A consumer brand wants a small indoor toy quadcopter with lit LED guard rings, made under contract and sold as a gift for children from eight up. It is steered from the brand's own 2.4 GHz wrist controller. A beginner must be able to let go: it holds its height unaided and turns away from a hand brought near any of its four sides. The child must see in flight which end is the front. The rings glow all round, and no wiring shows from above.

It will be flown into walls, dropped and leaned on. It charges from the brand's existing USB lead, which ends in a 2.5 x 0.7 mm barrel plug, 5 V, centre positive.

The maker is a contract toy factory with moulding, printing, welding, die-cutting, board assembly and long hand-assembly lines. Around it are suppliers of motors, cells, springs, stampings, turned, headed and sintered parts, textiles and packaging.

| Need | Target or limit |
|---|---|
| Volume | 200,000 a year |
| Room in the gift box | 190 x 190 x 45 mm |
| Flying mass | 72 g |
| Supply | 3.7 V, 13 W in a hover |
| Hover on one charge | 7.5 minutes |
| Lift at half charge | at least 1.4 times the weight |
| Charging | within 3 hours, nothing taken apart |
| Hand leaning on the body, on a table | 50 N, no lasting bend |
| Fall on a hard floor | 1.2 m, still flies |
| Air | 0 to 40 °C, indoors |
| Safety | EN 71-1 and EN 62115; the battery opens only with a tool, and whatever fastens it can't get lost |
| Price | 9 US dollars ex works, without controller and lead |

# The design

**Lift and current come first**

At 3.7 V, 13 W is 3.5 A. Seven and a half minutes of that is 0.44 Ah, so if I use four fifths of the charge I need 550 mAh. But the aircraft comes out heavier than 72 g, and at the 91 g that its lift allows it draws 4.3 A, which asks for 670 mAh. I take 700 mAh. That is a pouch cell of 10 x 25 x 37 mm with its protection board, and it weighs 16.5 g. Four small motors add 14 g. More than half of the 72 g is left for everything else, which sounds generous until the rings are drawn.

Slow, large propellers need the least power. The box would allow rings of some 94 mm, but ring, spokes and arms all grow with them, and the rings are already the heaviest thing aboard. I settle on rings 84.5 mm outside at 86 mm pitch, 170.5 mm overall. In each ring's 74 mm bore turns a 68 mm three-bladed propeller with 3 mm to spare. I estimate 20 g of lift at 10,600 rpm for 1.45 mN m, and 35 g at 14,000 rpm for 2.5 mN m.

The price rules out brushless motors with their controllers, so these are brushed coreless motors of 7 x 20 mm, 60,000 rpm unloaded and 6 A blocked. That makes about 0.59 mN m per ampere and 0.62 ohm. Direct drive saves a gear pair, but a hover then takes 1.45 / 0.59 = 2.5 A at 2.2 V, or 5.3 W a motor and over 21 W in all. It loses. A 4:1 reduction asks for 56,000 rpm at full thrust, where the motor has only 0.24 of the 0.63 mN m it needs. With 11 teeth to 28 (2.55:1) it runs at 35,600 rpm and must give 0.98 mN m, against about 1.4 available at that speed, or 1.2 at its 2 A limit. For 20 g of lift it takes 1.2 A, pulsed at 67 %, so 3.0 W each. With 1 W of lights and 0.2 W for the board, the total is about 13 W for 80 g. The aircraft's 88 g take 15 W.

**A frame that glows and bends**

Separate rings screwed to a body would make simple moulds, but they add joints, screws and handling at exactly the places that a crash loads. I make rings, spokes, pods, webs, deck and battery box as one moulding. Translucent polycarbonate would be tough, but at a density of 1.2 against 0.9 a frame of some 35 g becomes 47 g. It is PP, in an impact grade that stays ductile at 0 °C, and translucent so that the ring walls carry the light.

Each ring is a channel, 2.9 mm wide at its mouth, that holds a flexible strip of twelve LEDs. A black PP cap snaps over it on six legs. The channel stays open for the mould, and the cap hides strip and leads, but for a slit beside its gate.

The aircraft stands on four feet under the motors, so a hand on the body bends the inner spokes. Each of these runs on through its ring as a solid sill 10.6 mm wide. I estimate 26 MPa there and 4.5 mm of sag at 50 N, against a yield near 30 MPa.

The mould opens up and down, with four slides for the infrared windows in the webs. Most faces where its halves shut on each other lean 3 degrees, and ordinary walls have 0.6 degrees of draft.

**The drive in its cup**

At module 0.3 the gear centres are 5.85 mm apart, and an error of a tenth is felt. I don't trust that distance to a large, soft PP frame. A small PA6 gear frame grips the motor can and holds both bronze bushes. It drops into the pod and takes one screw from below.

The teeth push with 0.63 N. The gear overhangs the upper bush, which carries about 0.9 N on 1.46 x 2 mm, or 0.3 MPa at 1.1 m/s. Oiled bronze takes that easily. The rotor shaft is headed from 23MnB4, hardened and ground. Its head bears the thrust against the lower bush, and it has no shoulder higher up, where a knock on the hub bends it most. An acetal gear runs on a PA6 pinion. Gear and propeller both press onto the shaft's knurl. A PP lid presses into the pod's mouth over the gears and leaves 0.3 mm round the hub. The propeller above keeps it from getting lost.

The propellers are PP, two of each hand, black in front and white behind. A small pip marks the anticlockwise ones and their pods.

**Eyes, board and wires**

An infrared emitter looks out of each web. Two receivers hang beside the battery box, turned 45 degrees, so that each covers two sides. A fifth emitter looks down. Height comes from a barometer under foam.

All of it meets on one star-shaped FR4 board, 0.8 mm thick, under an ABS cover. ABS gives the cover a stiffer, glossier skin than PP would. The firmware, still to be written, must hold each motor to 2 A by its shunt; the four with lights and electronics then draw about 8.4 A, within the 9 A plug and the cell's 10 A protection board.

Motor leads leave the can's lower end, climb a slot in the tube, run in a groove under the inner spoke and come up through the sill. The leads of motors, strips, emitters and cell end in keyed plugs. The emitters have no resistors of their own, so they get a smaller series of 0.8 mm pitch against 1.2, and can't be plugged into a motor's socket.

**Building and opening it**

Each drive is built on the bench: bushes, motor, pinion, then the shaft from below and the gear from above. The frame takes the door's brass insert and then the board, with the cell's tail through the deck. The drives follow, leads first, then strips, emitters and plugs. The caps snap on and the gear lids press in. The cover, with its button inside, is screwed from within the battery box, so no screw shows on top. The propellers are pushed on with each shaft's head backed through the pod's floor; unbacked, the gear can slip 0.5 mm up the shaft. The cell goes in last. Its door has a tongue at the rear and one captive M2 screw in a brass insert at the front.

To change a drive, I take off the door, cell, cover, one propeller, the gear lid under it and its ring's cap, pull a plug, undo one screw and thread the leads back through the sill.

**Against the brief**

The model that follows doesn't have the stronger sills and inner spokes that a fall and a leaning hand ask for, nor caps and a cover without slits over the leads, and these hold up its release.

- Volume: moulding, heading, die-cutting and board assembly all suit 200,000 a year. Cavity numbers and line times are still to be worked out.
- Size: met, 170.5 x 170.5 x 40 mm in a room of 190 x 190 x 45 mm.
- Mass: missed. I count about 88 g, of which the frame is some 35 g. The lift allows 91 g, which leaves 3 g for stronger sills; 72 g would cost nearly half the frame, so I ask the buyer whether 91 g will do.
- Hover power: missed, and part of that question. About 13 W lifts 80 g. At 88 g it is 12 W x (88 / 80)^1.5 + 1.2 W = 15.0 W, or 4.1 A, and at 91 g 15.8 W, or 4.3 A.
- Hover time: 550 mAh would last only 6.4 minutes at 88 g. The 700 mAh cell is 3.5 g heavier and makes the box 2 mm deeper, but gives 0.8 x 700 mAh / 4.1 A = 8.2 minutes, and 7.8 minutes at 91 g. To be tested.
- Lift: 4 x 32 g at half charge over 88 g is 1.45. Over 91 g, with stronger sills, it is 1.41, with nothing to spare. This is an estimate and needs a thrust stand.
- Charging: 700 / 280 mA is 2.5 hours, which leaves half an hour for the tail, through a jack under the right side with the door shut. To be tested. The jack's 2.7 mm bore and 0.65 mm pin suit the lead's 2.5 x 0.7 mm plug; the board's layout must still make the centre positive.
- Leaning hand: 26 MPa against 30 at room temperature. By 40 °C PP loses about a quarter of its yield strength, which leaves some 22 MPa, so in that heat I expect a miss. The stronger sills and inner spokes must bring the stress below that too. To be tested.
- Fall: missed, by my estimate. About 33 g in the middle falling 1.2 m onto a spring of 11 N/mm gives just over 90 N, while the sill's corner starts to yield near 60. PP may bend there without cracking, but a bent arm may not fly. Sills and inner spokes must be strengthened to stay below yield. Stiffer ones also take a harder blow, so whether the 3 g that the lift leaves them is enough has to be worked out.
- 0 to 40 °C: missed at the warm end under a leaning hand, as above; the rest is to be tested.
- Safety: the battery opens only with a screwdriver, and a 1.6 mm hole in the door holds the M2 screw by its neck. But the screw cuts its way in through that hole, so whether it can be turned out again and lost is to be tested, like the rest. The rings reach 8 mm beyond the blade tips. Their inner walls rise 3 mm above the outer ones, which costs about 3 g in all, because the tips would otherwise turn just above the rings' top edges. Without the gear lids the gears would be open from above, where hair can reach them; all four lids weigh under half a gram.
- Front, glow and wires: the black propellers mark the front. How well they show in flight is to be tested, and so is the glow. Caps, spokes, webs and cover lie over the leads, but for slits of about 0.6 mm beside the gates of the caps and the cover. Leads cross under these slits and can be seen there, so caps and cover must be redrawn to close them. Whether leads show through the translucent PP is to be tested.
- Height hold, turning from hands and the radio link: to be tested, once there is firmware.
- Price: not costed. Brushed motors, one frame moulding and snap-on caps serve it.

design.py (build123d, millimetres) builds the pieces and their assembly, and ends with product, the parts list, where each made piece names the folder of its shop programs. Its other words: bodies: what moves as one, the first standing still; joins: how the copies of a body hold; joints: a tree, each at 0 in the pose drawn; flexible: thin and springy; couples: gears, screws, belts and cables; followers: pushed along until they touch; cables: drawn only; order: each copy with the way it comes from, and how far; show: about six seconds of the product at work; yearly: how many are made in a year; spec: the ratings, loads, sizes and flows of such a product; drives: what moves each axis; balances: it walks, flies, swims or balances. Part 1 of 2:

FILE: design.py
"""Toy quadcopter with four lit guard rings and geared rotors. The front, with the black propellers, is -y."""
import math
from functools import cache

from build123d import *


# Layout. A rotor's own frame stands on the floor under its axis, with +x toward the middle of the body.
ROTOR_PITCH = 86
ARM = ROTOR_PITCH / 2
DIAGONAL = ARM * math.sqrt(2)
HEADINGS = (45, 135, 225, 315)  # front right, front left, rear left, rear right
SPIN = (1, -1, 1, -1)  # 1 is anticlockwise from above
SIDES = (0, 90, 180, 270)
WALL = 0.9
FLOOR = 0.8
DRAFT = math.tan(math.radians(0.6))
SHUT_OFF = math.tan(math.radians(3))  # the lean of faces along which a mould's halves shut on each other
PLAY = 0.2  # between two mouldings
GATE_ROOM = 0.5  # for the vestige of a gate
DECK_Z = 25  # underside of rings, spokes and deck
DECK_TOP = DECK_Z + FLOOR
DECK_REACH = 28.5

# Guard ring: a channel for the LED strip, shut by the cap
RING_OUT = 42.25
RING_IN = 37
RING_TOP = 33.5
GUARD_TOP = 36.5  # the inner wall rises past the propeller's tips, which reach 36
RING_BEVEL_IN = 0.6
RING_BEVEL_OUT = 0.6
CHANNEL_IN = 38.3
CHANNEL_OUT = 41.2
RIB_ANGLES = (60, 120, 180, 240, 300)  # the cap rests on these ribs
RIB_OUT = 39.9
SILL_W = 10.6  # the inner spoke runs on through the ring as a solid sill, and the strip's ends lie against it
NOTCH_W = 7.6  # leads pass from the ring to the board, over the sill and under a tab of the top cover
NOTCH_BLEND = 1.2
PLUG_WAY = (1.6, 3.8)  # straight up through the sill, for the motor's plug
PLUG_WAY_AT = (39.25, 1.2)  # on the side away from the battery box
PLUG_WAY_SIDES = (1, -1, 1, -1)
CATCH_Z = 27.2
CATCH_IN = 37.8
HOOK_Z = CATCH_Z - PLAY
CAP_IN = 38.45
CAP_OUT = 41.05
CAP_FLAT = CHANNEL_OUT - GATE_ROOM  # a flat for the gate, on the side toward the body
CAP_Z = 32.9
CAP_TOP = 34.1
LEG_ANGLES = (30, 90, 150, 210, 270, 330)  # snap legs
LEG_W = 3  # at the barb
LEG_ROOT_W = LEG_W + 2 * SHUT_OFF * (CAP_Z - HOOK_Z)
LEG_T = 0.8
BARB = 0.45
BARB_H = 1.5

# LED strip
LED_COUNT = 12
LED_SIZE = (0.7, 2, 1.25)
STRIP_R = 40.2
STRIP_T = 0.2
STRIP_W = 6
STRIP_GAP = 7.8
LED_Z = DECK_TOP + STRIP_W / 2

# Spokes, grooved underneath. The inner one carries most of a push on the body: 50 N gives 26 MPa at its sill and 4.5 mm of sag.
SPOKE_COUNT = 3
SPOKE_W = 5.6
SPOKE_TOP = 28.8
SPOKE_BEVEL = 0.9
SPOKE_BLEND = 1
GROOVE_W = 2.6
GROOVE_TOP = DECK_Z + 2.6
LEAD_D = 0.6  # 30 AWG
LEAD_GROOVE_W = 1.15  # grips the motor's two leads
LEAD_GROOVE_TOP = DECK_Z + 1.9

# Gears: one spur stage
MODULE = 0.3
PINION_TEETH = 11
GEAR_TEETH = 28
SHIFT = 0.2
BACKLASH = 0.045  # off each wheel's tooth
RATIO = GEAR_TEETH / PINION_TEETH
MOTOR_X = MODULE * (PINION_TEETH + GEAR_TEETH) / 2

# Pod, motor tube and foot
POD_R = 7
POD_END_R = 5.5
POD_Z = 21.8
POD_FLOOR = POD_Z + FLOOR
POD_TOP = 30.4
POD_BEVEL = 1.1
POD_EDGE = 0.5
CUP_R = 5.5
CUP_END_R = 4.45
TUBE_R = 4.6
TUBE_Z = 5.3
TUBE_EDGE = 1
TUBE_BORE = 7.1
FOOT_R = 2.7
FOOT_EDGE = 0.8
VENT_W = 2.1  # at the top; its edges lean for the mould's shut-off
VENT_Z = 12.5
VENT_END = 0.45
VENT_ANGLES = (150, 210)
SLOT_W = 2.2  # the motor's leads climb in this slot
SLOT_Z = 3.4
SLOT_SHUT = 4.15  # from the motor's axis, under the pod: the slot is formed from above up to here, and from below beyond
SLOT_CLEAR = 5.15  # higher up, it runs outside the cup's wall
DUCT_X = 14.5  # cheeks under the inner spoke shield the leads
DUCT_Z = 18.5
DUCT_EDGE = 2.5
PIP_D = 1.4  # anticlockwise propellers have a pip in the hub, and their pods one underneath
PIP_H = 0.5
PIP_AT = (-2, 4.5)

# Motor: coreless 7 x 20 with a short, knurled shaft for a pinion
MOTOR_D = 7
MOTOR_L = 20
MOTOR_SHAFT = 1
MOTOR_SHAFT_OUT = 3.2
MOTOR_NOSE = 2.5
MOTOR_KNURL = (10, 1)  # ridges, and where they start over the front face
MOTOR_Z = TUBE_Z + FLOOR + PLAY + MOTOR_L  # front face

# Gear frame, bushes and rotor shaft
PRESS = 0.05
KNURL_GRIP = 0.1  # the ridges sink into the plastic
SLEEVE_R = 4.3
SLEEVE_BORE = 7.1
CRUSH = 0.2  # three ribs stand this much inside the can's diameter
CRUSH_R = 0.4
PLATE_TOP = MOTOR_Z + FLOOR
PLATE_HOLE = 4.6
BUSH_BORE = 1.5
BUSH_D = 3
BUSH_L = 2
BUSH_PROUD = 0.2
BUSH_GRIP = 0.12  # the seats stay tight when the nylon is damp and warm
BEARING_R = 2.3
BEARING_TOP = PLATE_TOP + 0.7  # inside the gear's rim
DRIVE_SCREW_X = -3.5
GATE_TAB = (1.4, 1.2)  # wide and high: it carries the gate to where the cup is widest, and the gear hides it
SHAFT_D = 1.46
KNURL_D = 1.42  # just passes the bushes: no shoulder where a knock on the hub bends the shaft most
SHAFT_HEAD_D = 2.4
SHAFT_HEAD_H = 0.7
HEAD_PLAY = 0.3  # round the head, and under it when the shaft is down
SHAFT_Z = POD_FLOOR  # under the lower bush
END_PLAY = 0.3  # set by a shim under the head while the gear is pressed home
WEB_Z = BEARING_TOP + BUSH_PROUD + END_PLAY  # underside of the gear's web
GEAR_Z = PLATE_TOP + 0.5
GEAR_W = 1.6
GEAR_HUB_D = 2.8
GEAR_HUB_TOP = WEB_Z + 2.2
GEAR_RIM_R = 2.9
PINION_Z = MOTOR_Z + 0.8
PINION_W = 2.3
PINION_PRESS = 0.01  # on the shaft itself; its ridges stand KNURL_GRIP beyond that
SHAFT_TOP = 35

# Gear lid: keeps hair out of the pod
LID_T = 0.6
LID_BEVEL = 0.4  # the blades pass low over its edge
LID_LIP = (1.5, 0.65)  # deep and thick
LID_GRIP = 0.05  # all round, in the cup

# Propeller. Its blades are aerofoils whose edges keep a narrow land
PROP_R = 34
BLADE_COUNT = 3
PROP_GRIP = 0.1  # on the knurl: it is pushed on by hand, with the shaft's head backed from below
HUB_Z = 30
HUB_TOP = 38
STEM_D = 4.8
COLLAR_D = 5.2
COLLAR_Z = 35.2
HUB_RECESS_D = 3.6
HUB_RECESS_Z = SHAFT_TOP + FLOOR
BLADE_PLAN = [(1, -1.7), (PROP_R, -2.5), (PROP_R, 3), (8.6, 7.8), (1, 0.6)]
# station, leading and trailing edge across it, height of the leading edge, pitch angle, camber, thickness
BLADE_SECTIONS = [(0, -1.7, 9.4, 36.5, 28, 0.6, 1), (36, -2.55, 2.6, 35.6, 10, 0.2, 0.8)]
AEROFOIL = [(-0.02, 0.45), (0.08, 0.9), (0.3, 1), (0.84, 0.92), (1.02, 0.42)]  # share of the chord, share of the thickness
BLADE_ANGLES = (96, 82, 37, 83)

# Webs between the rings, each with an infrared window
WEB_START = 31.7  # underneath; this end leans back for the mould's shut-off
WEB_END = 57
WEB_TOP = 32.5
WEB_WALL = 1.6
EYE_Z = 29
EYE_RIM_D = 5.2
EYE_RIM_H = 0.6
EMITTER_D = 3.7
EMITTER_L = 4.6
EMITTER_GRIP = 0.1  # its soft sleeve gives
EMITTER_Y = 53  # its base, against a stop rib under which its plug passes
EMITTER_STOP_Z = EYE_Z + 0.9
LEAD_PITCH = 2.54

# Battery box and door
BOX_W = 28
BOX_FRONT = -24
BOX_REAR = 27
BOX_CORNERS = (6.5, 10)  # front and rear
BOX_Z = 15
DOOR_Z = 13
DOOR_WALL = 1.1
DOOR_SCREW_Y = -21  # its head is sunk in the door
DOOR_SEAT_Z = DOOR_Z + 1.5
DOOR_BOSS_Z = DOOR_SEAT_Z + 1
DOOR_BOSS_R = 2.9
DOOR_SCREW = (2, 5)  # M2 x 5, captive, in a brass insert
DOOR_SCREW_HEAD = (3.5, 1.3)
DOOR_SCREW_NECK = (1.4, 1.5)
DOOR_HOLE_D = 1.6  # the screw is driven through it once, and then hangs in it by its neck
INSERT = (3, 4)
TONGUE_W = 5
TONGUE_L = 1.6
CELL = (25, 35, 10)  # lithium polymer pouch 102535
CELL_BOARD = (22, 2, 8)  # its protection board under tape, which makes it 37 long
CELL_Z = DOOR_Z + DOOR_WALL
CELL_END = CELL[1] / 2 + CELL_BOARD[1]
CELL_PLAY = 0.6  # at each end: a pack of 38 still goes in
CELL_PAD = (24, 35, 1.2)  # on top of the cell, squeezed by a quarter: it parts the pouch from the screws' heads
CELL_SOCKET = (5.9, 3.4, 8)  # BT2.0 on a tail: it lies loose behind the cell and comes out with it
CELL_PLUG = (4.7, 2.2, 4)
CELL_PLUG_GRIP = 5
CELL_PITCH = 2
POCKET_Y = 23.7
POCKET_Z = BOX_Z + CELL_SOCKET[0] / 2  # on two ribs of the door, so that the door's rim slides under it
POCKET_PLAY = 0.3
FENCE_W = 8  # between the cell and its plug
FENCE_Z = 17.8

# Wings beside the box: on the left a deep one for the emitter that looks down, and on each side a skirt round a receiver
WING_REACH = 23.5
WING_SIDE = 6.5
WING_W = 6.1
WING_Z = 17.5
DOWN_EMITTER = (18.3, WING_W / 2 - WING_SIDE)
SKIRT_SIDE = 9.3
SKIRT_Z = 21.5
RECEIVER_AT = (17.1, 4.6)  # its middle leg; the second stands opposite
RECEIVER_HEADING = 45  # each takes in two of the four sides, 45 degrees to its right and left
RECEIVER = (2.8, 5, 7)
RECEIVER_LENS = (2, 4.2)  # radius, and how far it lies from the base
RECEIVER_Z = 22.3  # its base
RECEIVER_LEG = (0.4, 0.5)
RECEIVER_LEG_WAY = (RECEIVER_LEG[0] + 4 * PLAY, 2 * LEAD_PITCH + RECEIVER_LEG[1] + 4 * PLAY)  # through the deck: the outer legs stand wider than the body
JACK_AT = (-17.9, 3.1)  # charging socket, mouth down in the right skirt
JACK = (4.6, 4.6, 8)
JACK_BORE = (2.7, 7)  # for the 2.5 x 0.7 barrel plug of the set's charging lead
JACK_PIN_D = 0.65
JACK_PITCH = 3
JACK_REST = (-21.4, 4.4)  # frame and cover hold the board here against the plug's pull and push
REST_D = 1.4

# Top cover: (radius about a rotor axis, height) for its hollow sides, (radius about the middle, height) for its tips
COVER_Z = 31.5
COVER_TOP = 40
COVER_WALL = 1
PLINTH_TOP = 33.7
COVER_SIDE = [(42.4, COVER_Z), (42.42, WEB_TOP), (43.3, WEB_TOP), (43.35, 32.9), (44.1, PLINTH_TOP), (45.1, PLINTH_TOP), (45.4, 39), (46.3, COVER_TOP)]
COVER_TIP = [(31.85, COVER_Z), (31.83, WEB_TOP), (31.4, WEB_TOP), (31.35, 32.9), (30.6, PLINTH_TOP), (27.3, PLINTH_TOP), (26.2, 39), (25.3, COVER_TOP)]
ROOM_SIDE = [(44.3, COVER_Z - 1), (44.45, PLINTH_TOP - COVER_WALL), (46.15, PLINTH_TOP - COVER_WALL), (46.55, COVER_TOP - COVER_WALL)]
ROOM_TIP = [(27.5, COVER_Z - 1), (27.3, PLINTH_TOP - COVER_WALL), (23.5, PLINTH_TOP - COVER_WALL), (22, COVER_TOP - COVER_WALL)]
COVER_LAND = 31.42  # the flange's rear tip ends here, so that the gate's vestige clears the web
ROOM_BLEND = COVER_WALL / 2  # in the corners inside
BUTTON_Y = -8.5
BUTTON_D = 9.8
BUTTON_PLAY = 0.15
BUTTON_CROWN = COVER_TOP - 0.3  # a fall on its back doesn't press it
COLLAR_END = COVER_TOP - 4  # the cover guides the button down to here
BUTTON_FREE = 0.3  # over its flange, so that the cover never holds the switch down
BUTTON_FLANGE_D = 11.4
BUTTON_FLANGE_Z = COLLAR_END - BUTTON_FREE - COVER_WALL
BUTTON_STEM_D = 2.2
BUTTON_FORK = (5.6, 3.6)  # outside and inside: its feet straddle the switch and land on the board, over a rib of the deck
BUTTON_STOP = 0.5  # under the fork's feet: a low switch with a long travel still closes before they land
KEY_W = 1  # a rib of the cover keeps the button from turning

# Tapping screws and their bosses
SCREW_D = 1.7
SCREW_L = 5
COVER_SCREW_L = 6
SCREW_HEAD_D = 3.2
SCREW_HEAD_H = 1.4
PILOT_D = 1.35
CLEAR_D = 1.9
BOSS_D = 3.6
HEAD_ROOM_D = 3.6
POSTS = [(10.3, 0), (-10.3, 0), (0, 15.5), (0, -16.5)]

# Flight board and what stands on it
BOARD_Z = 27.8
BOARD_T = 0.8
BOARD_TOP = BOARD_Z + BOARD_T
BOARD_SIDE_R = 42.8
BOARD_REACH = 28
BOARD_HOLE_D = 2.2
BOARD_NOTCH = (21.3, 5)  # place and radius of the notches that the leads rise in
LEG_HOLE_D = 0.9
PIN_HOLE_D = 1.1
LEG_TOP = BOARD_TOP + 0.8
AERIAL = (6.9, -2.6)
POST_D = 5.2
POST_FOOT = 1.1  # spreads a push on the cover into the box's wall
POST_SEAT_Z = BOARD_Z - 1
PEGS = [(-5, 17.5), (5, -17.5)]
PEG_D = 1.4
PEG_HOLE_D = 1.6
SOCKET = (4.5, 4.2, 1.55)  # 1.2 mm pitch, mated from above, leads lying flat
PLUG = (3.5, 3.2, 1.15)
SOCKET_FLOOR = 0.4
ARM_SOCKET_R = 11.6
ARM_SOCKET_SIDE = 2.75
EYE_SOCKET = (3.8, 1.75, 2.7)  # JST SUR, 0.8 mm pitch, mated from the side: an emitter, which has no resistor of its own, fits no motor's or strip's socket
EYE_PLUG = (2.8, 1.35, 3)  # passes the emitter's window
EYE_PLUG_SEAT = 0.9
EYE_PITCH = 0.8
EYE_LEAD_D = 0.4  # 32 AWG
EYE_SOCKET_R = 22.8  # its back
TAIL_AT = (5.2, 18)  # between the two holes that the cell socket's tail is soldered in
TAIL_D = 1.1  # 24 AWG
SWITCH = (2.9, 3.9, 1.5)
SWITCH_H = 2
SWITCH_TRAVEL = 0.25
SWITCH_RIB = (8, 1.4)  # on the deck, under the switch and on to the front post
DECK_RIB_H = 0.6  # under the board's parts
BAROMETER_Y = 8.4
BAROMETER_PAD = (5, 5, 3)  # glued at its rim only, so that the port breathes; drawn unsqueezed by the sensor
PAD_CORNER = 1

UP = (Align.CENTER, Align.CENTER, Align.MIN)
DOWN = (Align.CENTER, Align.CENTER, Align.MAX)


def polar(radius, angle):
    return radius * math.cos(math.radians(angle)), radius * math.sin(math.radians(angle))


ROTOR_CENTRES = [tuple(round(v) for v in polar(-DIAGONAL, heading)) for heading in HEADINGS]
ROTORS = [Location((*centre, 0), heading) for centre, heading in zip(ROTOR_CENTRES, HEADINGS)]
QUARTERS = [Location((0, 0, 0), side) for side in SIDES]
RECEIVERS = [quarter * Location(RECEIVER_AT, RECEIVER_HEADING) for quarter in QUARTERS[::2]]
TAIL_HOLES = [(TAIL_AT[0], TAIL_AT[1] + side * CELL_PITCH / 2) for side in (1, -1)]  # plus, minus


def spun(*profile):
    """A body of revolution about z from (radius, height) corners."""
    with BuildPart() as body:
        with BuildSketch(Plane.XZ):
            Polygon(*profile, align=None)
        revolve(axis=Axis.Z)
    return body.part


def pin(d, z0, z1):
    """A drafted round, d across at z0 and narrower at z1."""
    return spun((0, z0), (d / 2, z0), (d / 2 - DRAFT * abs(z1 - z0), z1), (0, z1))


def block(x0, x1, y0, y1, z0, z1, corner=0, lean=DRAFT):
    """A drafted block, of this outline at z0 and narrower at z1."""
    with BuildPart() as body:
        with BuildSketch(Plane.XY.offset(z0)) as outline:
            with Locations(((x0 + x1) / 2, (y0 + y1) / 2)):
                Rectangle(x1 - x0, y1 - y0)
            if corner:
                fillet(outline.vertices(), corner)
        extrude(amount=z1 - z0, taper=math.degrees(math.atan(lean)))
    return body.part


def wedge(*levels):
    """A body along x whose faces each have their own lean, through (from x, to x, width, height)."""
    with BuildPart() as body:
        with BuildSketch(Plane.XZ):
            Polygon(*[(x1, z) for _, x1, _, z in levels], *[(x0, z) for x0, _, _, z in levels[::-1]], align=None)
        extrude(amount=ARM, both=True)
        with BuildSketch(Plane.YZ):
            Polygon(*[(width / 2, z) for *_, width, z in levels], *[(-width / 2, z) for *_, width, z in levels[::-1]], align=None)
        extrude(amount=ROTOR_PITCH, mode=Mode.INTERSECT)
    return body.part


def oval(*levels):
    """A body round both the rotor's and the motor's axis, through (radius at the rotor, radius at the motor, height)."""
    with BuildPart() as body:
        for wide, narrow, z in levels:
            touch = math.degrees(math.acos((wide - narrow) / MOTOR_X))
            (ax, ay), (bx, by) = polar(wide, touch), polar(narrow, touch)
            with BuildSketch(Plane.XY.offset(z)):
                with BuildLine():
                    ThreePointArc((ax, ay), (-wide, 0), (ax, -ay))
                    Line((ax, -ay), (MOTOR_X + bx, -by))
                    ThreePointArc((MOTOR_X + bx, -by), (MOTOR_X + narrow, 0), (MOTOR_X + bx, by))
                    Line((MOTOR_X + bx, by), (ax, ay))
                make_face()
        loft(ruled=True)
    return body.part


def star(side, tip):
    """A body with four hollow sides about the rotor axes and four blunt tips."""
    hollow = spun((0, side[0][1]), *side, (0, side[-1][1]))
    with BuildPart() as body:
        add(spun((0, tip[0][1]), *tip, (0, tip[-1][1])))
        with Locations(*ROTOR_CENTRES):
            add(hollow.rotate(Axis.Z, 20), mode=Mode.SUBTRACT)
    return body.part


def bar(x0, x1, width, z0, z1, bevel):
    """A drafted bar along x with bevelled top edges."""
    half, upper = width / 2, width / 2 - DRAFT * (z1 - z0)
    with BuildPart() as body:
        with BuildSketch(Plane.YZ.offset(x0)):
            Polygon((-half, z0), (half, z0), (upper, z1 - bevel), (upper - bevel, z1), (bevel - upper, z1), (-upper, z1 - bevel), align=None)
        extrude(amount=x1 - x0)
    return body.part


def turned(angles):
    return Locations(*[Location((0, 0, 0), angle) for angle in angles])


def pod_outside():
    drop, rise = DRAFT * (DECK_Z - POD_Z), DRAFT * (POD_TOP - DECK_Z)
    with BuildPart() as pod:
        add(oval((POD_R - drop, POD_END_R - drop, POD_Z), (POD_R, POD_END_R, DECK_Z), (POD_R - rise, POD_END_R - rise, POD_TOP - POD_BEVEL),
                 (POD_R - POD_BEVEL, POD_END_R - POD_BEVEL / 2, POD_TOP)))
        fillet(pod.edges().group_by(Axis.Z)[0], POD_EDGE)
    return pod.part


def slot_shut(z):
    return SLOT_SHUT - SHUT_OFF * (POD_Z - z)


def pod_rooms():
    """What the mould forms from above: the cup, the room for the shaft's head, the motor's bore and hollow foot, the vents and the inner side of the leads' slot."""
    r, seat, lean = TUBE_BORE / 2, TUBE_Z + FLOOR, DRAFT * (POD_Z - TUBE_Z)
    cup_lean = DRAFT * (POD_TOP - POD_FLOOR)
    cup = oval((CUP_R - cup_lean, CUP_END_R - cup_lean, POD_FLOOR), (CUP_R, CUP_END_R, POD_TOP))
    bore = spun((0, FLOOR), (FOOT_R - WALL - 0.1, FLOOR), (FOOT_R - WALL, seat), (r, seat), (r + lean, POD_FLOOR - 0.3), (r + lean + 0.3, POD_FLOOR), (0, POD_FLOOR))
    sill, flare, over_floor = TUBE_R - 0.05, SHUT_OFF * (POD_Z - VENT_Z), DRAFT * FLOOR
    with BuildPart() as vent:
        add(wedge((r - 0.6, sill, VENT_W - 2 * flare, VENT_Z), (r - 0.6, sill + flare, VENT_W, POD_Z), (r - 0.6, sill + flare + over_floor, VENT_W + 2 * over_floor, POD_FLOOR)))
        fillet(vent.edges().group_by(Axis.Z)[0].filter_by(Axis.X), VENT_END)
    slot = wedge((0, slot_shut(SLOT_Z), SLOT_W - 2 * SHUT_OFF * (TUBE_Z - SLOT_Z), SLOT_Z), (0, slot_shut(TUBE_Z), SLOT_W, TUBE_Z),
                 (0, SLOT_SHUT, SLOT_W + 2 * lean, POD_Z), (0, SLOT_SHUT + over_floor, SLOT_W + 2 * (lean + over_floor), POD_FLOOR))
    head_room = pin(SHAFT_HEAD_D + 2 * HEAD_PLAY, POD_FLOOR, SHAFT_Z - SHAFT_HEAD_H - END_PLAY - HEAD_PLAY)
    return [cup, head_room, *[Location((MOTOR_X, 0, 0), angle) * room for room, angle in ((bore, 90), (slot, 0), *[(vent.part, a) for a in VENT_ANGLES])]]


def outer_slot():
    """The outer side of the leads' slot, up the tube to the pod's floor."""
    return wedge(*[(MOTOR_X + slot_shut(z), DUCT_X + 0.4 - DRAFT * (z - POD_Z), SLOT_W - 2 * DRAFT * (z - TUBE_Z), z) for z in (TUBE_Z, POD_Z)])


def underside_rooms():
    """What the mould forms from below: the leads' slot, the spokes' grooves, and the windows that the cap's barbs catch in."""
    half = SLOT_W / 2 - DRAFT * (POD_Z - TUBE_Z)
    slot_head = block(MOTOR_X + SLOT_CLEAR, DUCT_X + 0.4, -half, half, POD_Z, LEAD_GROOVE_TOP)
    lead_groove = bar(DUCT_X - 0.5, PLUG_WAY_AT[0], LEAD_GROOVE_W, DECK_Z, LEAD_GROOVE_TOP, 0.1)
    groove = bar(POD_R + 0.2, RING_IN - 0.3, GROOVE_W, DECK_Z, GROOVE_TOP, 0.5)
    back, wide, high = CAP_IN + LEG_T + 0.6, LEG_W + 0.6, CATCH_Z - DECK_Z
    window = wedge((CATCH_IN, back + SHUT_OFF * high, wide + 2 * SHUT_OFF * high, DECK_Z), (CATCH_IN + DRAFT * high, back, wide, CATCH_Z))
    return [outer_slot(), slot_head, lead_groove, *[groove.rotate(Axis.Z, 360 * k / SPOKE_COUNT) for k in range(1, SPOKE_COUNT)], *[window.rotate(Axis.Z, angle) for angle in LEG_ANGLES]]


def plug_ways():
    (x, y), (thick, wide) = PLUG_WAY_AT, PLUG_WAY
    way = block(x - thick / 2, x + thick / 2, -wide / 2, wide / 2, DECK_Z, SPOKE_TOP)
    return [rotor * Pos(0, y * side) * way for rotor, side in zip(ROTORS, PLUG_WAY_SIDES)]


@cache
def rotor_guard():
    """One ring with its spokes, pod, motor tube and foot."""
    lean, rise = DRAFT * (RING_TOP - DECK_Z), DRAFT * (GUARD_TOP - RING_TOP)
    ring = spun((RING_IN, DECK_Z), (RING_OUT, DECK_Z), (RING_OUT - lean, RING_TOP - RING_BEVEL_OUT), (RING_OUT - lean - RING_BEVEL_OUT, RING_TOP),
                (CHANNEL_OUT, RING_TOP), (CHANNEL_OUT - lean, DECK_TOP), (CHANNEL_IN + lean, DECK_TOP), (CHANNEL_IN - rise, GUARD_TOP),
                (RING_IN + lean + rise + RING_BEVEL_IN, GUARD_TOP), (RING_IN + lean + rise, GUARD_TOP - RING_BEVEL_IN))
    rib = block(CHANNEL_IN - 0.3, RIB_OUT, -WALL / 2, WALL / 2, DECK_Z + 0.4, CAP_Z)
    sill = block(RING_IN + 0.5, RING_OUT - 0.65, -SILL_W / 2, SILL_W / 2, DECK_Z + 0.4, SPOKE_TOP)
    spoke = bar(0, RING_IN + 0.6, SPOKE_W, DECK_Z, SPOKE_TOP, SPOKE_BEVEL)
    with BuildPart() as tube:
        add(pin(2 * TUBE_R, POD_Z + 0.4, TUBE_Z))
        fillet(tube.edges().group_by(Axis.Z)[0], TUBE_EDGE)
        add(pin(2 * FOOT_R, TUBE_Z, 0))
        fillet(tube.edges().group_by(Axis.Z)[0], FOOT_EDGE)
    with BuildPart() as duct:
        add(block(MOTOR_X + 2, DUCT_X, -SPOKE_W / 2, SPOKE_W / 2, DECK_Z, DUCT_Z))
        fillet(duct.edges().group_by(Axis.Z)[0].sort_by(Axis.X)[-1], DUCT_EDGE)
    with BuildPart() as notch:
        add(block(STRIP_R, RING_OUT + 0.5, -NOTCH_W / 2, NOTCH_W / 2, RING_TOP, SPOKE_TOP))
        fillet(notch.edges().group_by(Axis.Z)[0].filter_by(Axis.X), NOTCH_BLEND)
    with BuildPart() as guard:
        add(ring.rotate(Axis.Z, 15))
        with PolarLocations(0, SPOKE_COUNT):
            add(spoke)
        roots = guard.edges(Select.NEW).filter_by(lambda edge: math.hypot(*tuple(edge @ 0.5)[:2]) > RING_IN - 1 and (edge @ 0.5).Z > DECK_Z + 0.1)
        fillet(roots, SPOKE_BLEND)
        with turned(RIB_ANGLES):
            add(rib)
        add(sill)
        add(pod_outside())
        add(duct.part)
        with Locations((MOTOR_X, 0)):
            add(tube.part)
        for room in pod_rooms() + underside_rooms():
            add(room, mode=Mode.SUBTRACT)
        add(notch.part, mode=Mode.SUBTRACT)
        with Locations((DRIVE_SCREW_X, 0)):
            add(pin(CLEAR_D, POD_Z, POD_FLOOR), mode=Mode.SUBTRACT)
    return guard.part


def between_rings(body, radius, z0, z1, lean=0):
    """What is left of a body on the +y side once both rear rings are taken out of it."""
    ring = spun((0, z0), (radius, z0), (radius + lean, z1), (0, z1))
    with BuildPart() as rest:
        add(body)
        with Locations((-ARM, ARM), (ARM, ARM)):
            add(ring.rotate(Axis.Z, 90), mode=Mode.SUBTRACT)
    return rest.part


def eye_plane(y):
    return Plane((0, y, EYE_Z), x_dir=(1, 0, 0), z_dir=(0, 1, 0))


def web_block(end, top):
    return wedge((WEB_START, end, 12, DECK_Z), (WEB_START + SHUT_OFF * (top - DECK_Z), end - DRAFT * (top - DECK_Z), 12, top)).rotate(Axis.Z, 90)


@cache
def web():
    """The web between two rings: open underneath for the emitter's leads, with the emitter's seat at its end."""
    ceiling = WEB_TOP - WALL
    passage = between_rings(block(-6, 6, WEB_START - 1, WEB_END - WEB_WALL, DECK_Z, ceiling), RING_OUT + 0.03, DECK_Z, ceiling, DRAFT * (ceiling - DECK_Z))
    with BuildPart() as part:
        add(between_rings(web_block(WEB_END, WEB_TOP), RING_OUT - 0.5, DECK_Z, WEB_TOP))
        add(passage, mode=Mode.SUBTRACT)
        add(block(-2.2, 2.2, EMITTER_Y - WALL, EMITTER_Y, ceiling + 0.3, EMITTER_STOP_Z))
        with BuildSketch(eye_plane(WEB_END - 0.3)):
            Circle(EYE_RIM_D / 2)
        extrude(amount=EYE_RIM_H + 0.3, taper=3)
        with BuildSketch(eye_plane(WEB_END - WEB_WALL - 0.2)):
            Circle((EMITTER_D - EMITTER_GRIP) / 2)
        extrude(amount=WEB_WALL + 1, mode=Mode.SUBTRACT)
        chamfer(part.edges().filter_by(GeomType.CIRCLE).group_by(Axis.Y)[-1].sort_by(SortBy.RADIUS)[0], 0.3)
    return part.part


def box_body(inset, z0, z1):
    """The battery box's outline, drawn in by inset at z0 and narrower at z1."""
    with BuildPart() as body:
        with BuildSketch(Plane.XY.offset(z0)) as outline:
            with Locations((0, (BOX_FRONT + BOX_REAR) / 2)):
                Rectangle(BOX_W - 2 * inset, BOX_REAR - BOX_FRONT - 2 * inset)
            for end, corner in zip((0, -1), BOX_CORNERS):
                fillet(outline.vertices().group_by(Axis.Y)[end], corner - inset)
        extrude(amount=z1 - z0, taper=math.degrees(math.atan(DRAFT)))
    return body.part


def skirt():
    with BuildPart() as walls:
        add(block(BOX_W / 2 - 0.5, WING_REACH, -WING_SIDE, SKIRT_SIDE, DECK_Z, SKIRT_Z))
        add(block(BOX_W / 2 - 1, WING_REACH - WALL, WALL - WING_SIDE, SKIRT_SIDE - WALL, SKIRT_Z, DECK_Z), mode=Mode.SUBTRACT)
    return walls.part


def wing_room():
    return block(BOX_W / 2 - 0.05, WING_REACH - WALL, WALL - WING_SIDE, WING_W - WING_SIDE - WALL, DECK_TOP, WING_Z + FLOOR)


def catch_well():
    return block(-TONGUE_W / 2 - 0.25, TONGUE_W / 2 + 0.25, BOX_REAR - 0.05, BOX_REAR + TONGUE_L + 0.3, DECK_TOP, DOOR_Z + FLOOR)


@cache
def centre_body():
    """The deck under the board, with the battery box, the sensor wings and the door's catch below it."""
    fence = POCKET_Y - CELL_SOCKET[1] / 2 - POCKET_PLAY
    (rib_l, rib_t), walls = SWITCH_RIB, skirt()
    with BuildPart() as body:
        with BuildSketch(Plane.XY.offset(DECK_Z)):
            with Locations((0, (BOX_REAR + TONGUE_L + 1.2 - DECK_REACH) / 2)):
                Rectangle(2 * DECK_REACH, BOX_REAR + TONGUE_L + 1.2 + DECK_REACH)
            with Locations(*ROTOR_CENTRES):
                Circle(RING_OUT - 0.5, mode=Mode.SUBTRACT)
        extrude(amount=FLOOR)
        add(box_body(-DRAFT * (DECK_Z - BOX_Z), DECK_Z, BOX_Z))
        with Locations(*QUARTERS[::2]):
            add(walls)
        add(block(BOX_W / 2 - 0.5, WING_REACH, -WING_SIDE, WING_W - WING_SIDE, DECK_Z, WING_Z))
        add(block(-TONGUE_W / 2 - 1.15, TONGUE_W / 2 + 1.15, BOX_REAR - 0.5, BOX_REAR + TONGUE_L + 1.2, DECK_Z, DOOR_Z))
        with Locations((0, BOX_REAR - 0.8, BOX_Z)):
            Box(TONGUE_W + 4, 2, BOX_Z - DOOR_Z, align=DOWN, mode=Mode.SUBTRACT)
        add(box_body(WALL, BOX_Z, DECK_Z), mode=Mode.SUBTRACT)
        add(catch_well(), mode=Mode.SUBTRACT)
        add(wing_room(), mode=Mode.SUBTRACT)
        with Locations((*DOWN_EMITTER, WING_Z)):
            Cylinder(EMITTER_D / 2 + PLAY, FLOOR, align=UP, mode=Mode.SUBTRACT)
        # windows for the receivers, the charging socket and the cell's socket
        with BuildSketch(Plane.XY.offset(DECK_Z)):
            with Locations(*RECEIVERS):
                RectangleRounded(RECEIVER[0] + 3 * PLAY, RECEIVER[1] + 3 * PLAY, 0.5)
                RectangleRounded(*RECEIVER_LEG_WAY, 0.3)
                with Locations((RECEIVER[0] / 2, 0)):
                    Circle(RECEIVER_LENS[0] + 1.5 * PLAY)
            with Locations(JACK_AT):
                RectangleRounded(JACK[0] + 2 * PLAY, JACK[1] + 2 * PLAY, 0.5)
            with Locations((0, POCKET_Y + 0.05)):
                RectangleRounded(CELL_SOCKET[0] + 0.8, CELL_SOCKET[1] + 0.6, 0.5)
        extrude(amount=FLOOR, mode=Mode.SUBTRACT)
        # boss for the door's insert; fence and ribs round the pocket for the cell's plug
        with Locations((0, DOOR_SCREW_Y)):
            add(pin(2 * DOOR_BOSS_R, DECK_Z, DOOR_BOSS_Z))
        add(block(-DOOR_BOSS_R - PLAY, DOOR_BOSS_R + PLAY, BOX_FRONT - 0.5, BOX_FRONT + WALL + 0.1, BOX_Z, DOOR_BOSS_Z + PLAY), mode=Mode.SUBTRACT)
        with Locations((0, DOOR_SCREW_Y)):
            add(pin(INSERT[0], DOOR_BOSS_Z, DECK_Z), mode=Mode.SUBTRACT)
        add(block(-FENCE_W / 2, FENCE_W / 2, CELL_END + CELL_PLAY, fence, DECK_Z, FENCE_Z))
        with GridLocations(FENCE_W + WALL, 0, 2, 1):
            add(block(-WALL / 2, WALL / 2, POCKET_Y + 0.5, BOX_REAR - 0.5, DECK_Z, BOX_Z + CELL_SOCKET[0] + POCKET_PLAY))
        # posts, a rest and pegs for the board, and the ribs that bear a push on the button
        add(block(-rib_l / 2, rib_l / 2, BUTTON_Y - rib_t / 2, BUTTON_Y + rib_t / 2, DECK_TOP, BOARD_Z))
        add(block(-rib_t / 2, rib_t / 2, POSTS[-1][1] + POST_D / 2 - 0.4, BUTTON_Y, DECK_TOP, BOARD_Z))
        add(block(-BOX_W / 2, BOX_W / 2, BUTTON_Y - rib_t, BUTTON_Y + rib_t, DECK_TOP, DECK_TOP + DECK_RIB_H))
        with Locations(*POSTS):
            add(spun((0, DECK_TOP), (POST_D / 2 + POST_FOOT, DECK_TOP), (POST_D / 2 + 0.02, DECK_TOP + POST_FOOT), (POST_D / 2, BOARD_Z), (0, BOARD_Z)))
            add(pin(HEAD_ROOM_D, DECK_Z, POST_SEAT_Z), mode=Mode.SUBTRACT)
        with Locations(*[(*post, POST_SEAT_Z) for post in POSTS]):
            Cylinder(CLEAR_D / 2, BOARD_Z - POST_SEAT_Z, align=UP, mode=Mode.SUBTRACT)
        with Locations(JACK_REST):
            add(pin(REST_D, DECK_TOP, BOARD_Z))
        with Locations(*PEGS):
            add(spun((0, DECK_TOP), (PEG_D / 2, DECK_TOP), (PEG_D / 2 - 0.04, BOARD_TOP + 0.3), (PEG_D / 2 - 0.3, BOARD_TOP + 0.7), (0, BOARD_TOP + 0.7)))
    return body.part


def pip(z, way):
    return spun((0, z), (PIP_D / 2, z), (PIP_D / 2 - 0.2, z + way * PIP_H), (0, z + way * PIP_H))


def make_frame():
    guard, link, centre = rotor_guard(), web(), centre_body()
    with BuildPart() as frame:
        add(centre)
        with Locations(*ROTORS):
            add(guard)
        with Locations(*QUARTERS):
            add(link)
        add(plug_ways(), mode=Mode.SUBTRACT)
        with Locations(*[rotor * Pos(*PIP_AT) for rotor, way in zip(ROTORS, SPIN) if way > 0]):
            add(pip(POD_Z, -1))
    return frame.part


def cap_leg():
    """A snap leg, whose root keeps the LED strip down. Its barb stands in from the cap's edge, so that the mould needs no slide."""
    hook, over_strip = HOOK_Z, DECK_TOP + STRIP_W + PLAY
    root = CAP_IN - DRAFT * (CAP_Z - hook)
    ring = spun((CAP_IN, CAP_Z), (root, hook), (root - BARB, hook), (root - BARB, hook - 0.4), (root + 0.1, hook - BARB_H),
                (root + LEG_T, hook - BARB_H), (CAP_IN + LEG_T + 0.05, over_strip), (CAP_OUT - 0.3, over_strip), (CAP_OUT - 0.25, CAP_Z))
    with BuildPart() as leg:
        add(ring.rotate(Axis.Z, 180))
        add(block(RING_IN - 1, RING_OUT, -LEG_ROOT_W / 2, LEG_ROOT_W / 2, CAP_Z, DECK_Z, lean=SHUT_OFF), mode=Mode.INTERSECT)
    return leg.part


def make_ring_cap():
    leg = cap_leg()
    with BuildPart() as cap:
        with BuildSketch(Plane.XY.offset(CAP_Z)):
            Circle(CAP_OUT)
            Circle(CAP_IN, mode=Mode.SUBTRACT)
            with Locations((CAP_FLAT, 0)):
                Rectangle(WALL, RING_OUT, align=(Align.MIN, Align.CENTER), mode=Mode.SUBTRACT)
        extrude(amount=CAP_TOP - CAP_Z)
        fillet(cap.edges().group_by(Axis.Z)[-1], 0.4)
        with turned(LEG_ANGLES):
            add(leg)
    return cap.part


def cover_tab():
    """Fills the top of a ring's notch, flush with the ring."""
    inner, outer = CHANNEL_OUT + 0.05, RING_OUT - 0.05
    ring = spun((inner, COVER_Z), (RING_OUT + 0.6, COVER_Z), (RING_OUT + 0.6, WEB_TOP), (outer, WEB_TOP), (outer - 0.02, RING_TOP - RING_BEVEL_OUT),
                (outer - RING_BEVEL_OUT, RING_TOP), (inner + 0.03, RING_TOP))
    with BuildPart() as tab:
        add(ring.rotate(Axis.Z, 180))
        add(block(RING_IN, RING_OUT + 1, PLAY - NOTCH_W / 2, NOTCH_W / 2 - PLAY, COVER_Z, RING_TOP + 1), mode=Mode.INTERSECT)
    return tab.part


def button_collar():
    """The collar that guides the button, tied to the front boss, and the key that runs on down that boss."""
    ceiling, hole, boss = COVER_TOP - COVER_WALL, BUTTON_D / 2 + BUTTON_PLAY, POSTS[-1][1] - BUTTON_Y + BOSS_D / 2
    with BuildPart() as collar:
        add(pin(2 * (hole + COVER_WALL), ceiling, COLLAR_END))
        add(block(-BOSS_D / 3, BOSS_D / 3, boss - 0.7, -hole - 0.3, ceiling, COLLAR_END))
        add(block(-KEY_W / 2, KEY_W / 2, boss - 0.4, -hole - 0.1, COLLAR_END, BUTTON_FLANGE_Z - 1))
    return collar.part


def cover_room():
    """The cover's inside, rounded under the top, under the plinth and up the tips."""
    with BuildPart() as room:
        add(star(ROOM_SIDE, ROOM_TIP))
        ceiling, plinth = (room.faces().filter_by(Plane.XY).filter_by_position(Axis.Z, z - 0.01, z + 0.01)[0] for z in (COVER_TOP - COVER_WALL, PLINTH_TOP - COVER_WALL))
        upright = room.edges().filter_by(lambda edge: abs((edge @ 0).Z - (edge @ 1).Z) > 1)
        fillet([*ceiling.edges(), *plinth.outer_wire().edges(), *upright], ROOM_BLEND)
    return room.part


def gate_relief():
    """What is taken off the flange's rear tip."""
    with BuildPart() as relief:
        add(spun((COVER_LAND, COVER_Z), (ARM, COVER_Z), (ARM, WEB_TOP), COVER_TIP[2]))
        add(block(-6, 6, DECK_REACH, ARM, DECK_Z, COVER_TOP), mode=Mode.INTERSECT)
    return relief.part


def make_top_cover():
    outside, room, relief, tab, collar = star(COVER_SIDE, COVER_TIP), cover_room(), gate_relief(), cover_tab(), button_collar()
    ceiling, hole = COVER_TOP - COVER_WALL, BUTTON_D / 2 + BUTTON_PLAY
    with BuildPart() as cover:
        add(outside)
        add(room, mode=Mode.SUBTRACT)
        add(relief, mode=Mode.SUBTRACT)
        with Locations(*ROTORS):
            add(tab)
        with Locations((0, BUTTON_Y)):
            add(collar)
            add(spun((0, COLLAR_END), (hole + 0.2, COLLAR_END), (hole + 0.03, COLLAR_END + 0.3), (hole, COVER_TOP - 0.3), (hole + 0.3, COVER_TOP), (0, COVER_TOP)), mode=Mode.SUBTRACT)
        with Locations(*POSTS):
            add(pin(BOSS_D, ceiling, BOARD_TOP))
            add(spun((0, BOARD_TOP), (PILOT_D / 2 + 0.3, BOARD_TOP), (PILOT_D / 2 + 0.02, BOARD_TOP + 0.3), (PILOT_D / 2 - 0.08, ceiling), (0, ceiling)), mode=Mode.SUBTRACT)
        with Locations(JACK_REST):
            add(pin(REST_D, PLINTH_TOP - COVER_WALL, BOARD_TOP))
    return cover.part


def make_button():
    flange_z, flange_top = BUTTON_FLANGE_Z, BUTTON_FLANGE_Z + COVER_WALL
    hollow, rim = BUTTON_CROWN - COVER_WALL - 0.2, BUTTON_CROWN - 0.25
    r, press, foot = BUTTON_D / 2, BOARD_TOP + SWITCH_H, BOARD_TOP + BUTTON_STOP
    outer, inner = (size / 2 for size in BUTTON_FORK)
    with BuildPart() as button:
        with BuildSketch(Plane.XZ):
            with BuildLine():
                Polyline((0, BUTTON_CROWN), (0, press), (BUTTON_STEM_D / 2 - 0.1, press), (BUTTON_STEM_D / 2, hollow), (r - COVER_WALL - 0.05, hollow),
                         (r - COVER_WALL, flange_z), (BUTTON_FLANGE_D / 2, flange_z), (BUTTON_FLANGE_D / 2, flange_top), (r, flange_top), (r - 0.035, rim - 0.2), (r - 0.2, rim))
                TangentArc((0, BUTTON_CROWN), (r - 0.2, rim), tangent=(1, 0))
            make_face()
        revolve(axis=Axis.Z)
        add(block(-outer - 0.1, outer + 0.1, -0.6, 0.6, hollow, foot))
        with BuildSketch(Plane.XZ):
            Polygon((-inner - 0.15, foot), (inner + 0.15, foot), (inner, foot + 0.4), (inner - 0.03, press), (0.03 - inner, press), (-inner, foot + 0.4), align=None)
        extrude(amount=1, both=True, mode=Mode.SUBTRACT)
        add(block(-KEY_W / 2 - PLAY, KEY_W / 2 + PLAY, -BUTTON_FLANGE_D, -r - 0.05, flange_top, flange_z), mode=Mode.SUBTRACT)
    return button.part


def make_battery_door():
    y, tongue = BOX_REAR, DOOR_Z + FLOOR + PLAY
    with BuildPart() as door:
        add(box_body(0, BOX_Z, DOOR_Z))
        chamfer(door.edges().group_by(Axis.Z)[0], 0.6)
        add(box_body(DOOR_WALL, BOX_Z, DOOR_Z + DOOR_WALL), mode=Mode.SUBTRACT)
        chamfer(door.edges().filter_by_position(Axis.Z, DOOR_Z + DOOR_WALL - 0.01, DOOR_Z + DOOR_WALL + 0.01), 0.3)
        with BuildSketch(Plane.YZ):
            Polygon((y - 0.5, tongue), (y + TONGUE_L - 0.4, tongue), (y + TONGUE_L, tongue + 0.25), (y + TONGUE_L, BOX_Z - 0.25),
                    (y + TONGUE_L - 0.4, BOX_Z), (y - 0.5, BOX_Z), align=None)
        extrude(amount=TONGUE_W / 2, both=True)
        with GridLocations(FENCE_W - WALL, 0, 2, 1):
            add(block(-DOOR_WALL / 2, DOOR_WALL / 2, POCKET_Y - CELL_SOCKET[1] / 2, y - DOOR_WALL / 2, DOOR_Z + 0.7, BOX_Z))
        with Locations((0, DOOR_SCREW_Y, DOOR_Z + 0.7)):
            Cylinder(DOOR_BOSS_R, DOOR_BOSS_Z - DOOR_Z - 0.7, align=UP)
        with Locations((0, DOOR_SCREW_Y, DOOR_Z)):
            Cylinder(DOOR_SCREW_HEAD[0] / 2 + PLAY, DOOR_SEAT_Z - DOOR_Z, align=UP, mode=Mode.SUBTRACT)
            Cylinder(DOOR_HOLE_D / 2, DOOR_BOSS_Z - DOOR_Z, align=UP, mode=Mode.SUBTRACT)
    return door.part


def camber_point(section, share, lift=0):
    """The point of a blade section's middle line at a share of its chord, or so far above it."""
    _, lead, trail, height, pitch, camber, _ = section
    across = share * (trail - lead)
    return lead + across, height - across * math.tan(math.radians(pitch)) + 4 * camber * share * (1 - share) + lift


def blade():
    shares = [share for share, _ in AEROFOIL]
    with BuildPart() as part:
        for section in BLADE_SECTIONS:
            top, bottom = ([camber_point(section, share, side * thick * section[-1] / 2) for share, thick in AEROFOIL] for side in (1, -1))
            with BuildSketch(Plane.YZ.offset(section[0])):
                with BuildLine():
                    for face in (top, bottom):
                        add(Edge.make_spline([Vector(point) for point in face], parameters=shares))
                    Line(top[0], bottom[0])
                    Line(top[-1], bottom[-1])
                make_face()
        loft(ruled=True)
        with BuildSketch(Plane.XY.offset(DECK_Z)) as plan:
            Polygon(*BLADE_PLAN, align=None)
            Circle(PROP_R, mode=Mode.INTERSECT)
            tip = plan.vertices().filter_by_position(Axis.X, PROP_R - 1, PROP_R - 0.01).sort_by(Axis.Y)
            fillet(tip[0], 1.6)
            fillet(plan.vertices().filter_by_position(Axis.X, PROP_R - 1, PROP_R - 0.01).sort_by(Axis.Y)[-1], 0.6)
        extrude(amount=COVER_TOP - DECK_Z, mode=Mode.INTERSECT)
    return part.part


def make_propeller_cw():
    one, bore = blade(), (KNURL_D - PROP_GRIP) / 2
    over_gear, roof = GEAR_HUB_D / 2 + 0.15, GEAR_HUB_TOP + GATE_ROOM
    with BuildPart() as propeller:
        add(spun((0, HUB_Z), (STEM_D / 2 - 0.1, HUB_Z), (STEM_D / 2, COLLAR_Z - 0.4), (COLLAR_D / 2, COLLAR_Z), (COLLAR_D / 2, HUB_TOP - 0.25),
                 (COLLAR_D / 2 - 0.25, HUB_TOP), (0, HUB_TOP)).rotate(Axis.Z, 70))
        with PolarLocations(0, BLADE_COUNT):
            add(one)
        add(pin(HUB_RECESS_D, HUB_TOP, HUB_RECESS_Z), mode=Mode.SUBTRACT)
        add(spun((0, HUB_Z), (over_gear, HUB_Z), (over_gear - 0.02, roof), (bore + 0.4, roof), (bore, roof + 0.5), (bore, SHAFT_TOP), (0, SHAFT_TOP)), mode=Mode.SUBTRACT)
    return propeller.part


def make_propeller_ccw():
    clockwise = make_propeller_cw()
    with BuildPart() as propeller:
        add(clockwise)
        mirror(about=Plane.XZ, mode=Mode.REPLACE)
        add(pip(HUB_RECESS_Z, 1))
    return propeller.part

def make_gear_frame():
    """Grips the motor's can and carries both bushes, so that the gears' centre distance lies in one small piece."""
    seat, bush = SLEEVE_BORE / 2, (BUSH_D - BUSH_GRIP) / 2
    lower, upper = POD_FLOOR + BUSH_L, BEARING_TOP + BUSH_PROUD - BUSH_L
    rib = spun((0, POD_FLOOR + 0.2), (0.1, POD_FLOOR + 0.2), (CRUSH_R, POD_FLOOR + 1), (CRUSH_R, MOTOR_Z), (0, MOTOR_Z))
    with BuildPart() as frame:
        with Locations((MOTOR_X, 0)):
            add(pin(2 * SLEEVE_R, POD_FLOOR, PLATE_TOP))
        add(pin(2 * BEARING_R + 0.1, POD_FLOOR, BEARING_TOP))
        with Locations((DRIVE_SCREW_X, 0)):
            add(pin(BOSS_D, POD_FLOOR, PLATE_TOP))
        for x in (DRIVE_SCREW_X / 2 - 0.1, BEARING_R - 0.3):
            add(block(x - 1.2, x + 1.2, -1.3, 1.3, POD_FLOOR, PLATE_TOP))
        add(block(-GATE_TAB[0] / 2, GATE_TAB[0] / 2, BEARING_R - 0.3, SLEEVE_R, POD_FLOOR, POD_FLOOR + GATE_TAB[1]))
        with Locations((MOTOR_X, 0)):
            add(spun((0, POD_FLOOR), (seat + 0.1, POD_FLOOR), (seat, POD_FLOOR + 0.3), (seat, MOTOR_Z), (PLATE_HOLE / 2, MOTOR_Z), (PLATE_HOLE / 2, PLATE_TOP), (0, PLATE_TOP)), mode=Mode.SUBTRACT)
            with PolarLocations((MOTOR_D - CRUSH) / 2 + CRUSH_R, 3, start_angle=180):
                add(rib)
        add(spun((0, POD_FLOOR), (bush + 0.2, POD_FLOOR), (bush, POD_FLOOR + 0.3), (bush, lower), (CLEAR_D / 2, lower), (CLEAR_D / 2, upper),
                 (bush, upper), (bush, BEARING_TOP - 0.3), (bush + 0.2, BEARING_TOP), (0, BEARING_TOP)), mode=Mode.SUBTRACT)
        with Locations((DRIVE_SCREW_X, 0)):
            add(spun((0, POD_FLOOR), (PILOT_D / 2 + 0.3, POD_FLOOR), (PILOT_D / 2 + 0.02, POD_FLOOR + 0.3), (PILOT_D / 2 - 0.03, PLATE_TOP), (0, PLATE_TOP)), mode=Mode.SUBTRACT)
    return frame.part


def teeth(count, shift):
    """The outline of a 20 degree involute wheel with a tooth on +x."""
    pressure = math.radians(20)
    pitch = MODULE * count / 2
    base, tip, root = pitch * math.cos(pressure), pitch + MODULE * (0.9 + shift), pitch - MODULE * (1.25 - shift)
    involute = lambda a: math.tan(a) - a
    thickness = MODULE * (math.pi / 2 + 2 * shift * math.tan(pressure)) - BACKLASH
    half = lambda r: math.degrees(thickness / 2 / pitch + involute(pressure) - involute(math.acos(min(base / r, 1))))
    start = max(base, root)
    radii = [start + (tip - start) * k / 3 for k in range(4)]
    with BuildSketch() as outline:
        with BuildLine():
            for k in range(count):
                at, step = 360 * k / count, 360 / count
                for side in (-1, 1):
                    Spline(*[polar(r, at + side * half(r)) for r in radii])
                    if root < start:
                        Line(polar(root, at + side * half(start)), polar(start, at + side * half(start)))
                ThreePointArc(polar(tip, at - half(tip)), polar(tip, at), polar(tip, at + half(tip)))
                ThreePointArc(polar(root, at + half(start)), polar(root, at + step / 2), polar(root, at + step - half(start)))
        make_face()
    return outline.sketch


def lead_in_bore(d, length):
    return spun((0, 0), (d / 2 + 0.15, 0), (d / 2, 0.3), (d / 2, length), (0, length))


def make_spur_gear():
    """Hollow underneath, for the upper bush."""
    outline = teeth(GEAR_TEETH, -SHIFT)
    web_z, top, bore = WEB_Z - GEAR_Z, GEAR_HUB_TOP - GEAR_Z, (KNURL_D - KNURL_GRIP) / 2
    with BuildPart() as gear:
        extrude(outline, amount=GEAR_W)
        Cylinder(GEAR_HUB_D / 2, top, align=UP)
        add(spun((0, 0), (GEAR_RIM_R, 0), (GEAR_RIM_R - 0.1, web_z), (bore + 0.15, web_z), (bore, web_z + 0.3), (bore, top), (0, top)), mode=Mode.SUBTRACT)
    return gear.part


def make_pinion():
    outline = teeth(PINION_TEETH, SHIFT)
    with BuildPart() as pinion:
        extrude(outline, amount=PINION_W)
        add(lead_in_bore(MOTOR_SHAFT - PINION_PRESS, PINION_W), mode=Mode.SUBTRACT)
    return pinion.part


def make_gear_lid():
    """Shuts the pod round the propeller's stem, with a lip that presses into the cup outside the gear."""
    (deep, thick), rim, end_rim = LID_LIP, POD_R - POD_BEVEL, POD_END_R - POD_BEVEL / 2
    foot, lip, end_lip = POD_TOP - deep, CUP_R + LID_GRIP, CUP_END_R + LID_GRIP
    with BuildPart() as lid:
        add(oval((rim, end_rim, POD_TOP), (rim - LID_BEVEL, end_rim - LID_BEVEL, POD_TOP + LID_T)))
        add(oval((lip - 0.15, end_lip - 0.15, foot), (lip - 0.01, end_lip - 0.01, foot + 0.4), (lip, end_lip, POD_TOP + 0.2)))
        add(oval((lip - thick, end_lip - thick, foot), (lip - thick - DRAFT * deep, end_lip - thick - DRAFT * deep, POD_TOP)), mode=Mode.SUBTRACT)
        add(pin(STEM_D + 2 * PLAY, POD_TOP + LID_T, POD_TOP), mode=Mode.SUBTRACT)
    return lid.part


def shaft_profile(journal):
    """Thrust head, journal, and the knurled end for gear and propeller."""
    head, end = SHAFT_HEAD_D / 2, KNURL_D / 2
    journal_end, top = WEB_Z - SHAFT_Z, SHAFT_TOP - SHAFT_Z
    return [(0, -SHAFT_HEAD_H), (head - 0.2, -SHAFT_HEAD_H), (head, 0.2 - SHAFT_HEAD_H), (head, 0), (journal / 2, 0), (journal / 2, journal_end),
            (end, journal_end + 0.25), (end, top - 0.3), (end - 0.15, top), (0, top)]


def make_rotor_shaft():
    with BuildPart() as shaft:
        with BuildSketch(Plane.XZ):
            Polygon(*shaft_profile(SHAFT_D), align=None)
        revolve(axis=Axis.Z)
    return shaft.part


def make_flight_board():
    with BuildPart() as board:
        with BuildSketch() as outline:
            Rectangle(2 * BOARD_REACH, 2 * BOARD_REACH)
            with Locations(*ROTOR_CENTRES):
                Circle(BOARD_SIDE_R, mode=Mode.SUBTRACT)
            with Locations(*POSTS):
                Circle(BOARD_HOLE_D / 2, mode=Mode.SUBTRACT)
            with Locations(*PEGS):
                Circle(PEG_HOLE_D / 2, mode=Mode.SUBTRACT)
            with PolarLocations(BOARD_NOTCH[0], len(HEADINGS), start_angle=HEADINGS[0]):
                Circle(BOARD_NOTCH[1], mode=Mode.SUBTRACT)
            with Locations(DOWN_EMITTER):
                with GridLocations(LEAD_PITCH, 0, 2, 1):
                    Circle(LEG_HOLE_D / 2, mode=Mode.SUBTRACT)
            with Locations(*RECEIVERS):
                with GridLocations(0, LEAD_PITCH, 1, 3):
                    Circle(LEG_HOLE_D / 2, mode=Mode.SUBTRACT)
            with Locations(JACK_AT):
                with GridLocations(JACK_PITCH, 0, 2, 1):
                    Circle(LEG_HOLE_D / 2, mode=Mode.SUBTRACT)
            with Locations(*TAIL_HOLES):
                Circle(PIN_HOLE_D / 2, mode=Mode.SUBTRACT)
        extrude(amount=BOARD_T)
    return board.part


def foam_pad(width, length, thickness):
    with BuildPart() as pad:
        with BuildSketch():
            RectangleRounded(width, length, PAD_CORNER)
        extrude(amount=thickness)
    return pad.part


def make_cell_pad():
    return foam_pad(*CELL_PAD)


def make_barometer_pad():
    return foam_pad(*BAROMETER_PAD)


def make_motor_can():
    with BuildPart() as can:
        Cylinder(MOTOR_D / 2, MOTOR_L, align=DOWN)
        fillet(can.edges().group_by(Axis.Z)[-1], 0.4)
        Cylinder(MOTOR_NOSE / 2, 0.5, align=UP)
        with Locations((0, 0, -MOTOR_L)):
            Cylinder(MOTOR_D / 2 - 0.5, 0.4, align=UP, mode=Mode.SUBTRACT)  # the brush cap lies inside the rolled rim
        with Locations((0, 0, 0.5)):
            Cylinder(MOTOR_SHAFT / 2 + 0.03, MOTOR_L - 1.5, align=DOWN, mode=Mode.SUBTRACT)
    return can.part


def make_motor_shaft():
    with BuildPart() as shaft:
        with Locations((0, 0, MOTOR_SHAFT_OUT)):
            Cylinder(MOTOR_SHAFT / 2, MOTOR_SHAFT_OUT + MOTOR_L - 3, align=DOWN)
        chamfer(shaft.edges().group_by(Axis.Z)[-1], 0.1)
        with BuildSketch(Plane.XY.offset(MOTOR_KNURL[1])):
            with PolarLocations(MOTOR_SHAFT / 2, MOTOR_KNURL[0]):
                RegularPolygon(KNURL_GRIP / 2, 4)
        extrude(amount=MOTOR_SHAFT_OUT - MOTOR_KNURL[1] - 0.3)
    return shaft.part


def make_bush():
    with BuildPart() as bush:
        Cylinder(BUSH_D / 2, BUSH_L, align=UP)
        Cylinder(BUSH_BORE / 2, BUSH_L, align=UP, mode=Mode.SUBTRACT)
        chamfer(bush.edges().filter_by(GeomType.CIRCLE), 0.08)
    return bush.part


def make_led_strip():
    with BuildPart() as strip:
        with BuildSketch(Plane.XZ.rotated((0, 0, STRIP_GAP))):
            with Locations((STRIP_R + STRIP_T / 2, 0)):
                Rectangle(STRIP_T, STRIP_W)
        revolve(axis=Axis.Z, revolution_arc=360 - 2 * STRIP_GAP)
        with PolarLocations(STRIP_R + STRIP_T + LED_SIZE[0] / 2 - 0.05, LED_COUNT, start_angle=180 / LED_COUNT):
            Box(*LED_SIZE)
    return strip.part


def emitter(legs):
    """A 3 mm infrared LED in its black sleeve, looking along +z."""
    with BuildPart() as led:
        Cylinder(EMITTER_D / 2, EMITTER_L - 0.6, align=UP)
        with Locations((0, 0, EMITTER_L - 1.5)):
            Sphere(1.5)
        with GridLocations(LEAD_PITCH, 0, 2, 1):
            Box(0.5, 0.5, legs, align=DOWN)
    return led.part


def make_side_emitter():
    return emitter(0.8)


def make_down_emitter():
    return emitter(LEG_TOP - WING_Z - EMITTER_L)


def make_receiver():
    """A side-looking module, hanging by its legs and looking along +x."""
    radius, drop = RECEIVER_LENS
    with BuildPart() as receiver:
        Box(*RECEIVER, align=DOWN)
        with Locations((RECEIVER[0] / 2, 0, -drop)):
            Sphere(radius)
        with GridLocations(0, LEAD_PITCH - 0.3, 1, 3):
            Box(*RECEIVER_LEG, 1, align=UP)
        with Locations((0, 0, 0.5)):
            with GridLocations(0, LEAD_PITCH, 1, 3):
                Box(*RECEIVER_LEG, LEG_TOP - RECEIVER_Z - 0.5, align=UP)
    return receiver.part


def make_charging_socket():
    bore, depth = JACK_BORE
    with BuildPart() as socket:
        Box(*JACK, align=DOWN)
        fillet(socket.edges().filter_by(Axis.Z), 0.4)
        with Locations((0, 0, depth - JACK[2])):
            Cylinder(bore / 2, depth, align=DOWN, mode=Mode.SUBTRACT)
            Cylinder(JACK_PIN_D / 2, depth - 1.5, align=DOWN)
        with GridLocations(JACK_PITCH, 0, 2, 1):
            Box(0.3, 0.6, LEG_TOP - BOARD_Z, align=UP)
    return socket.part
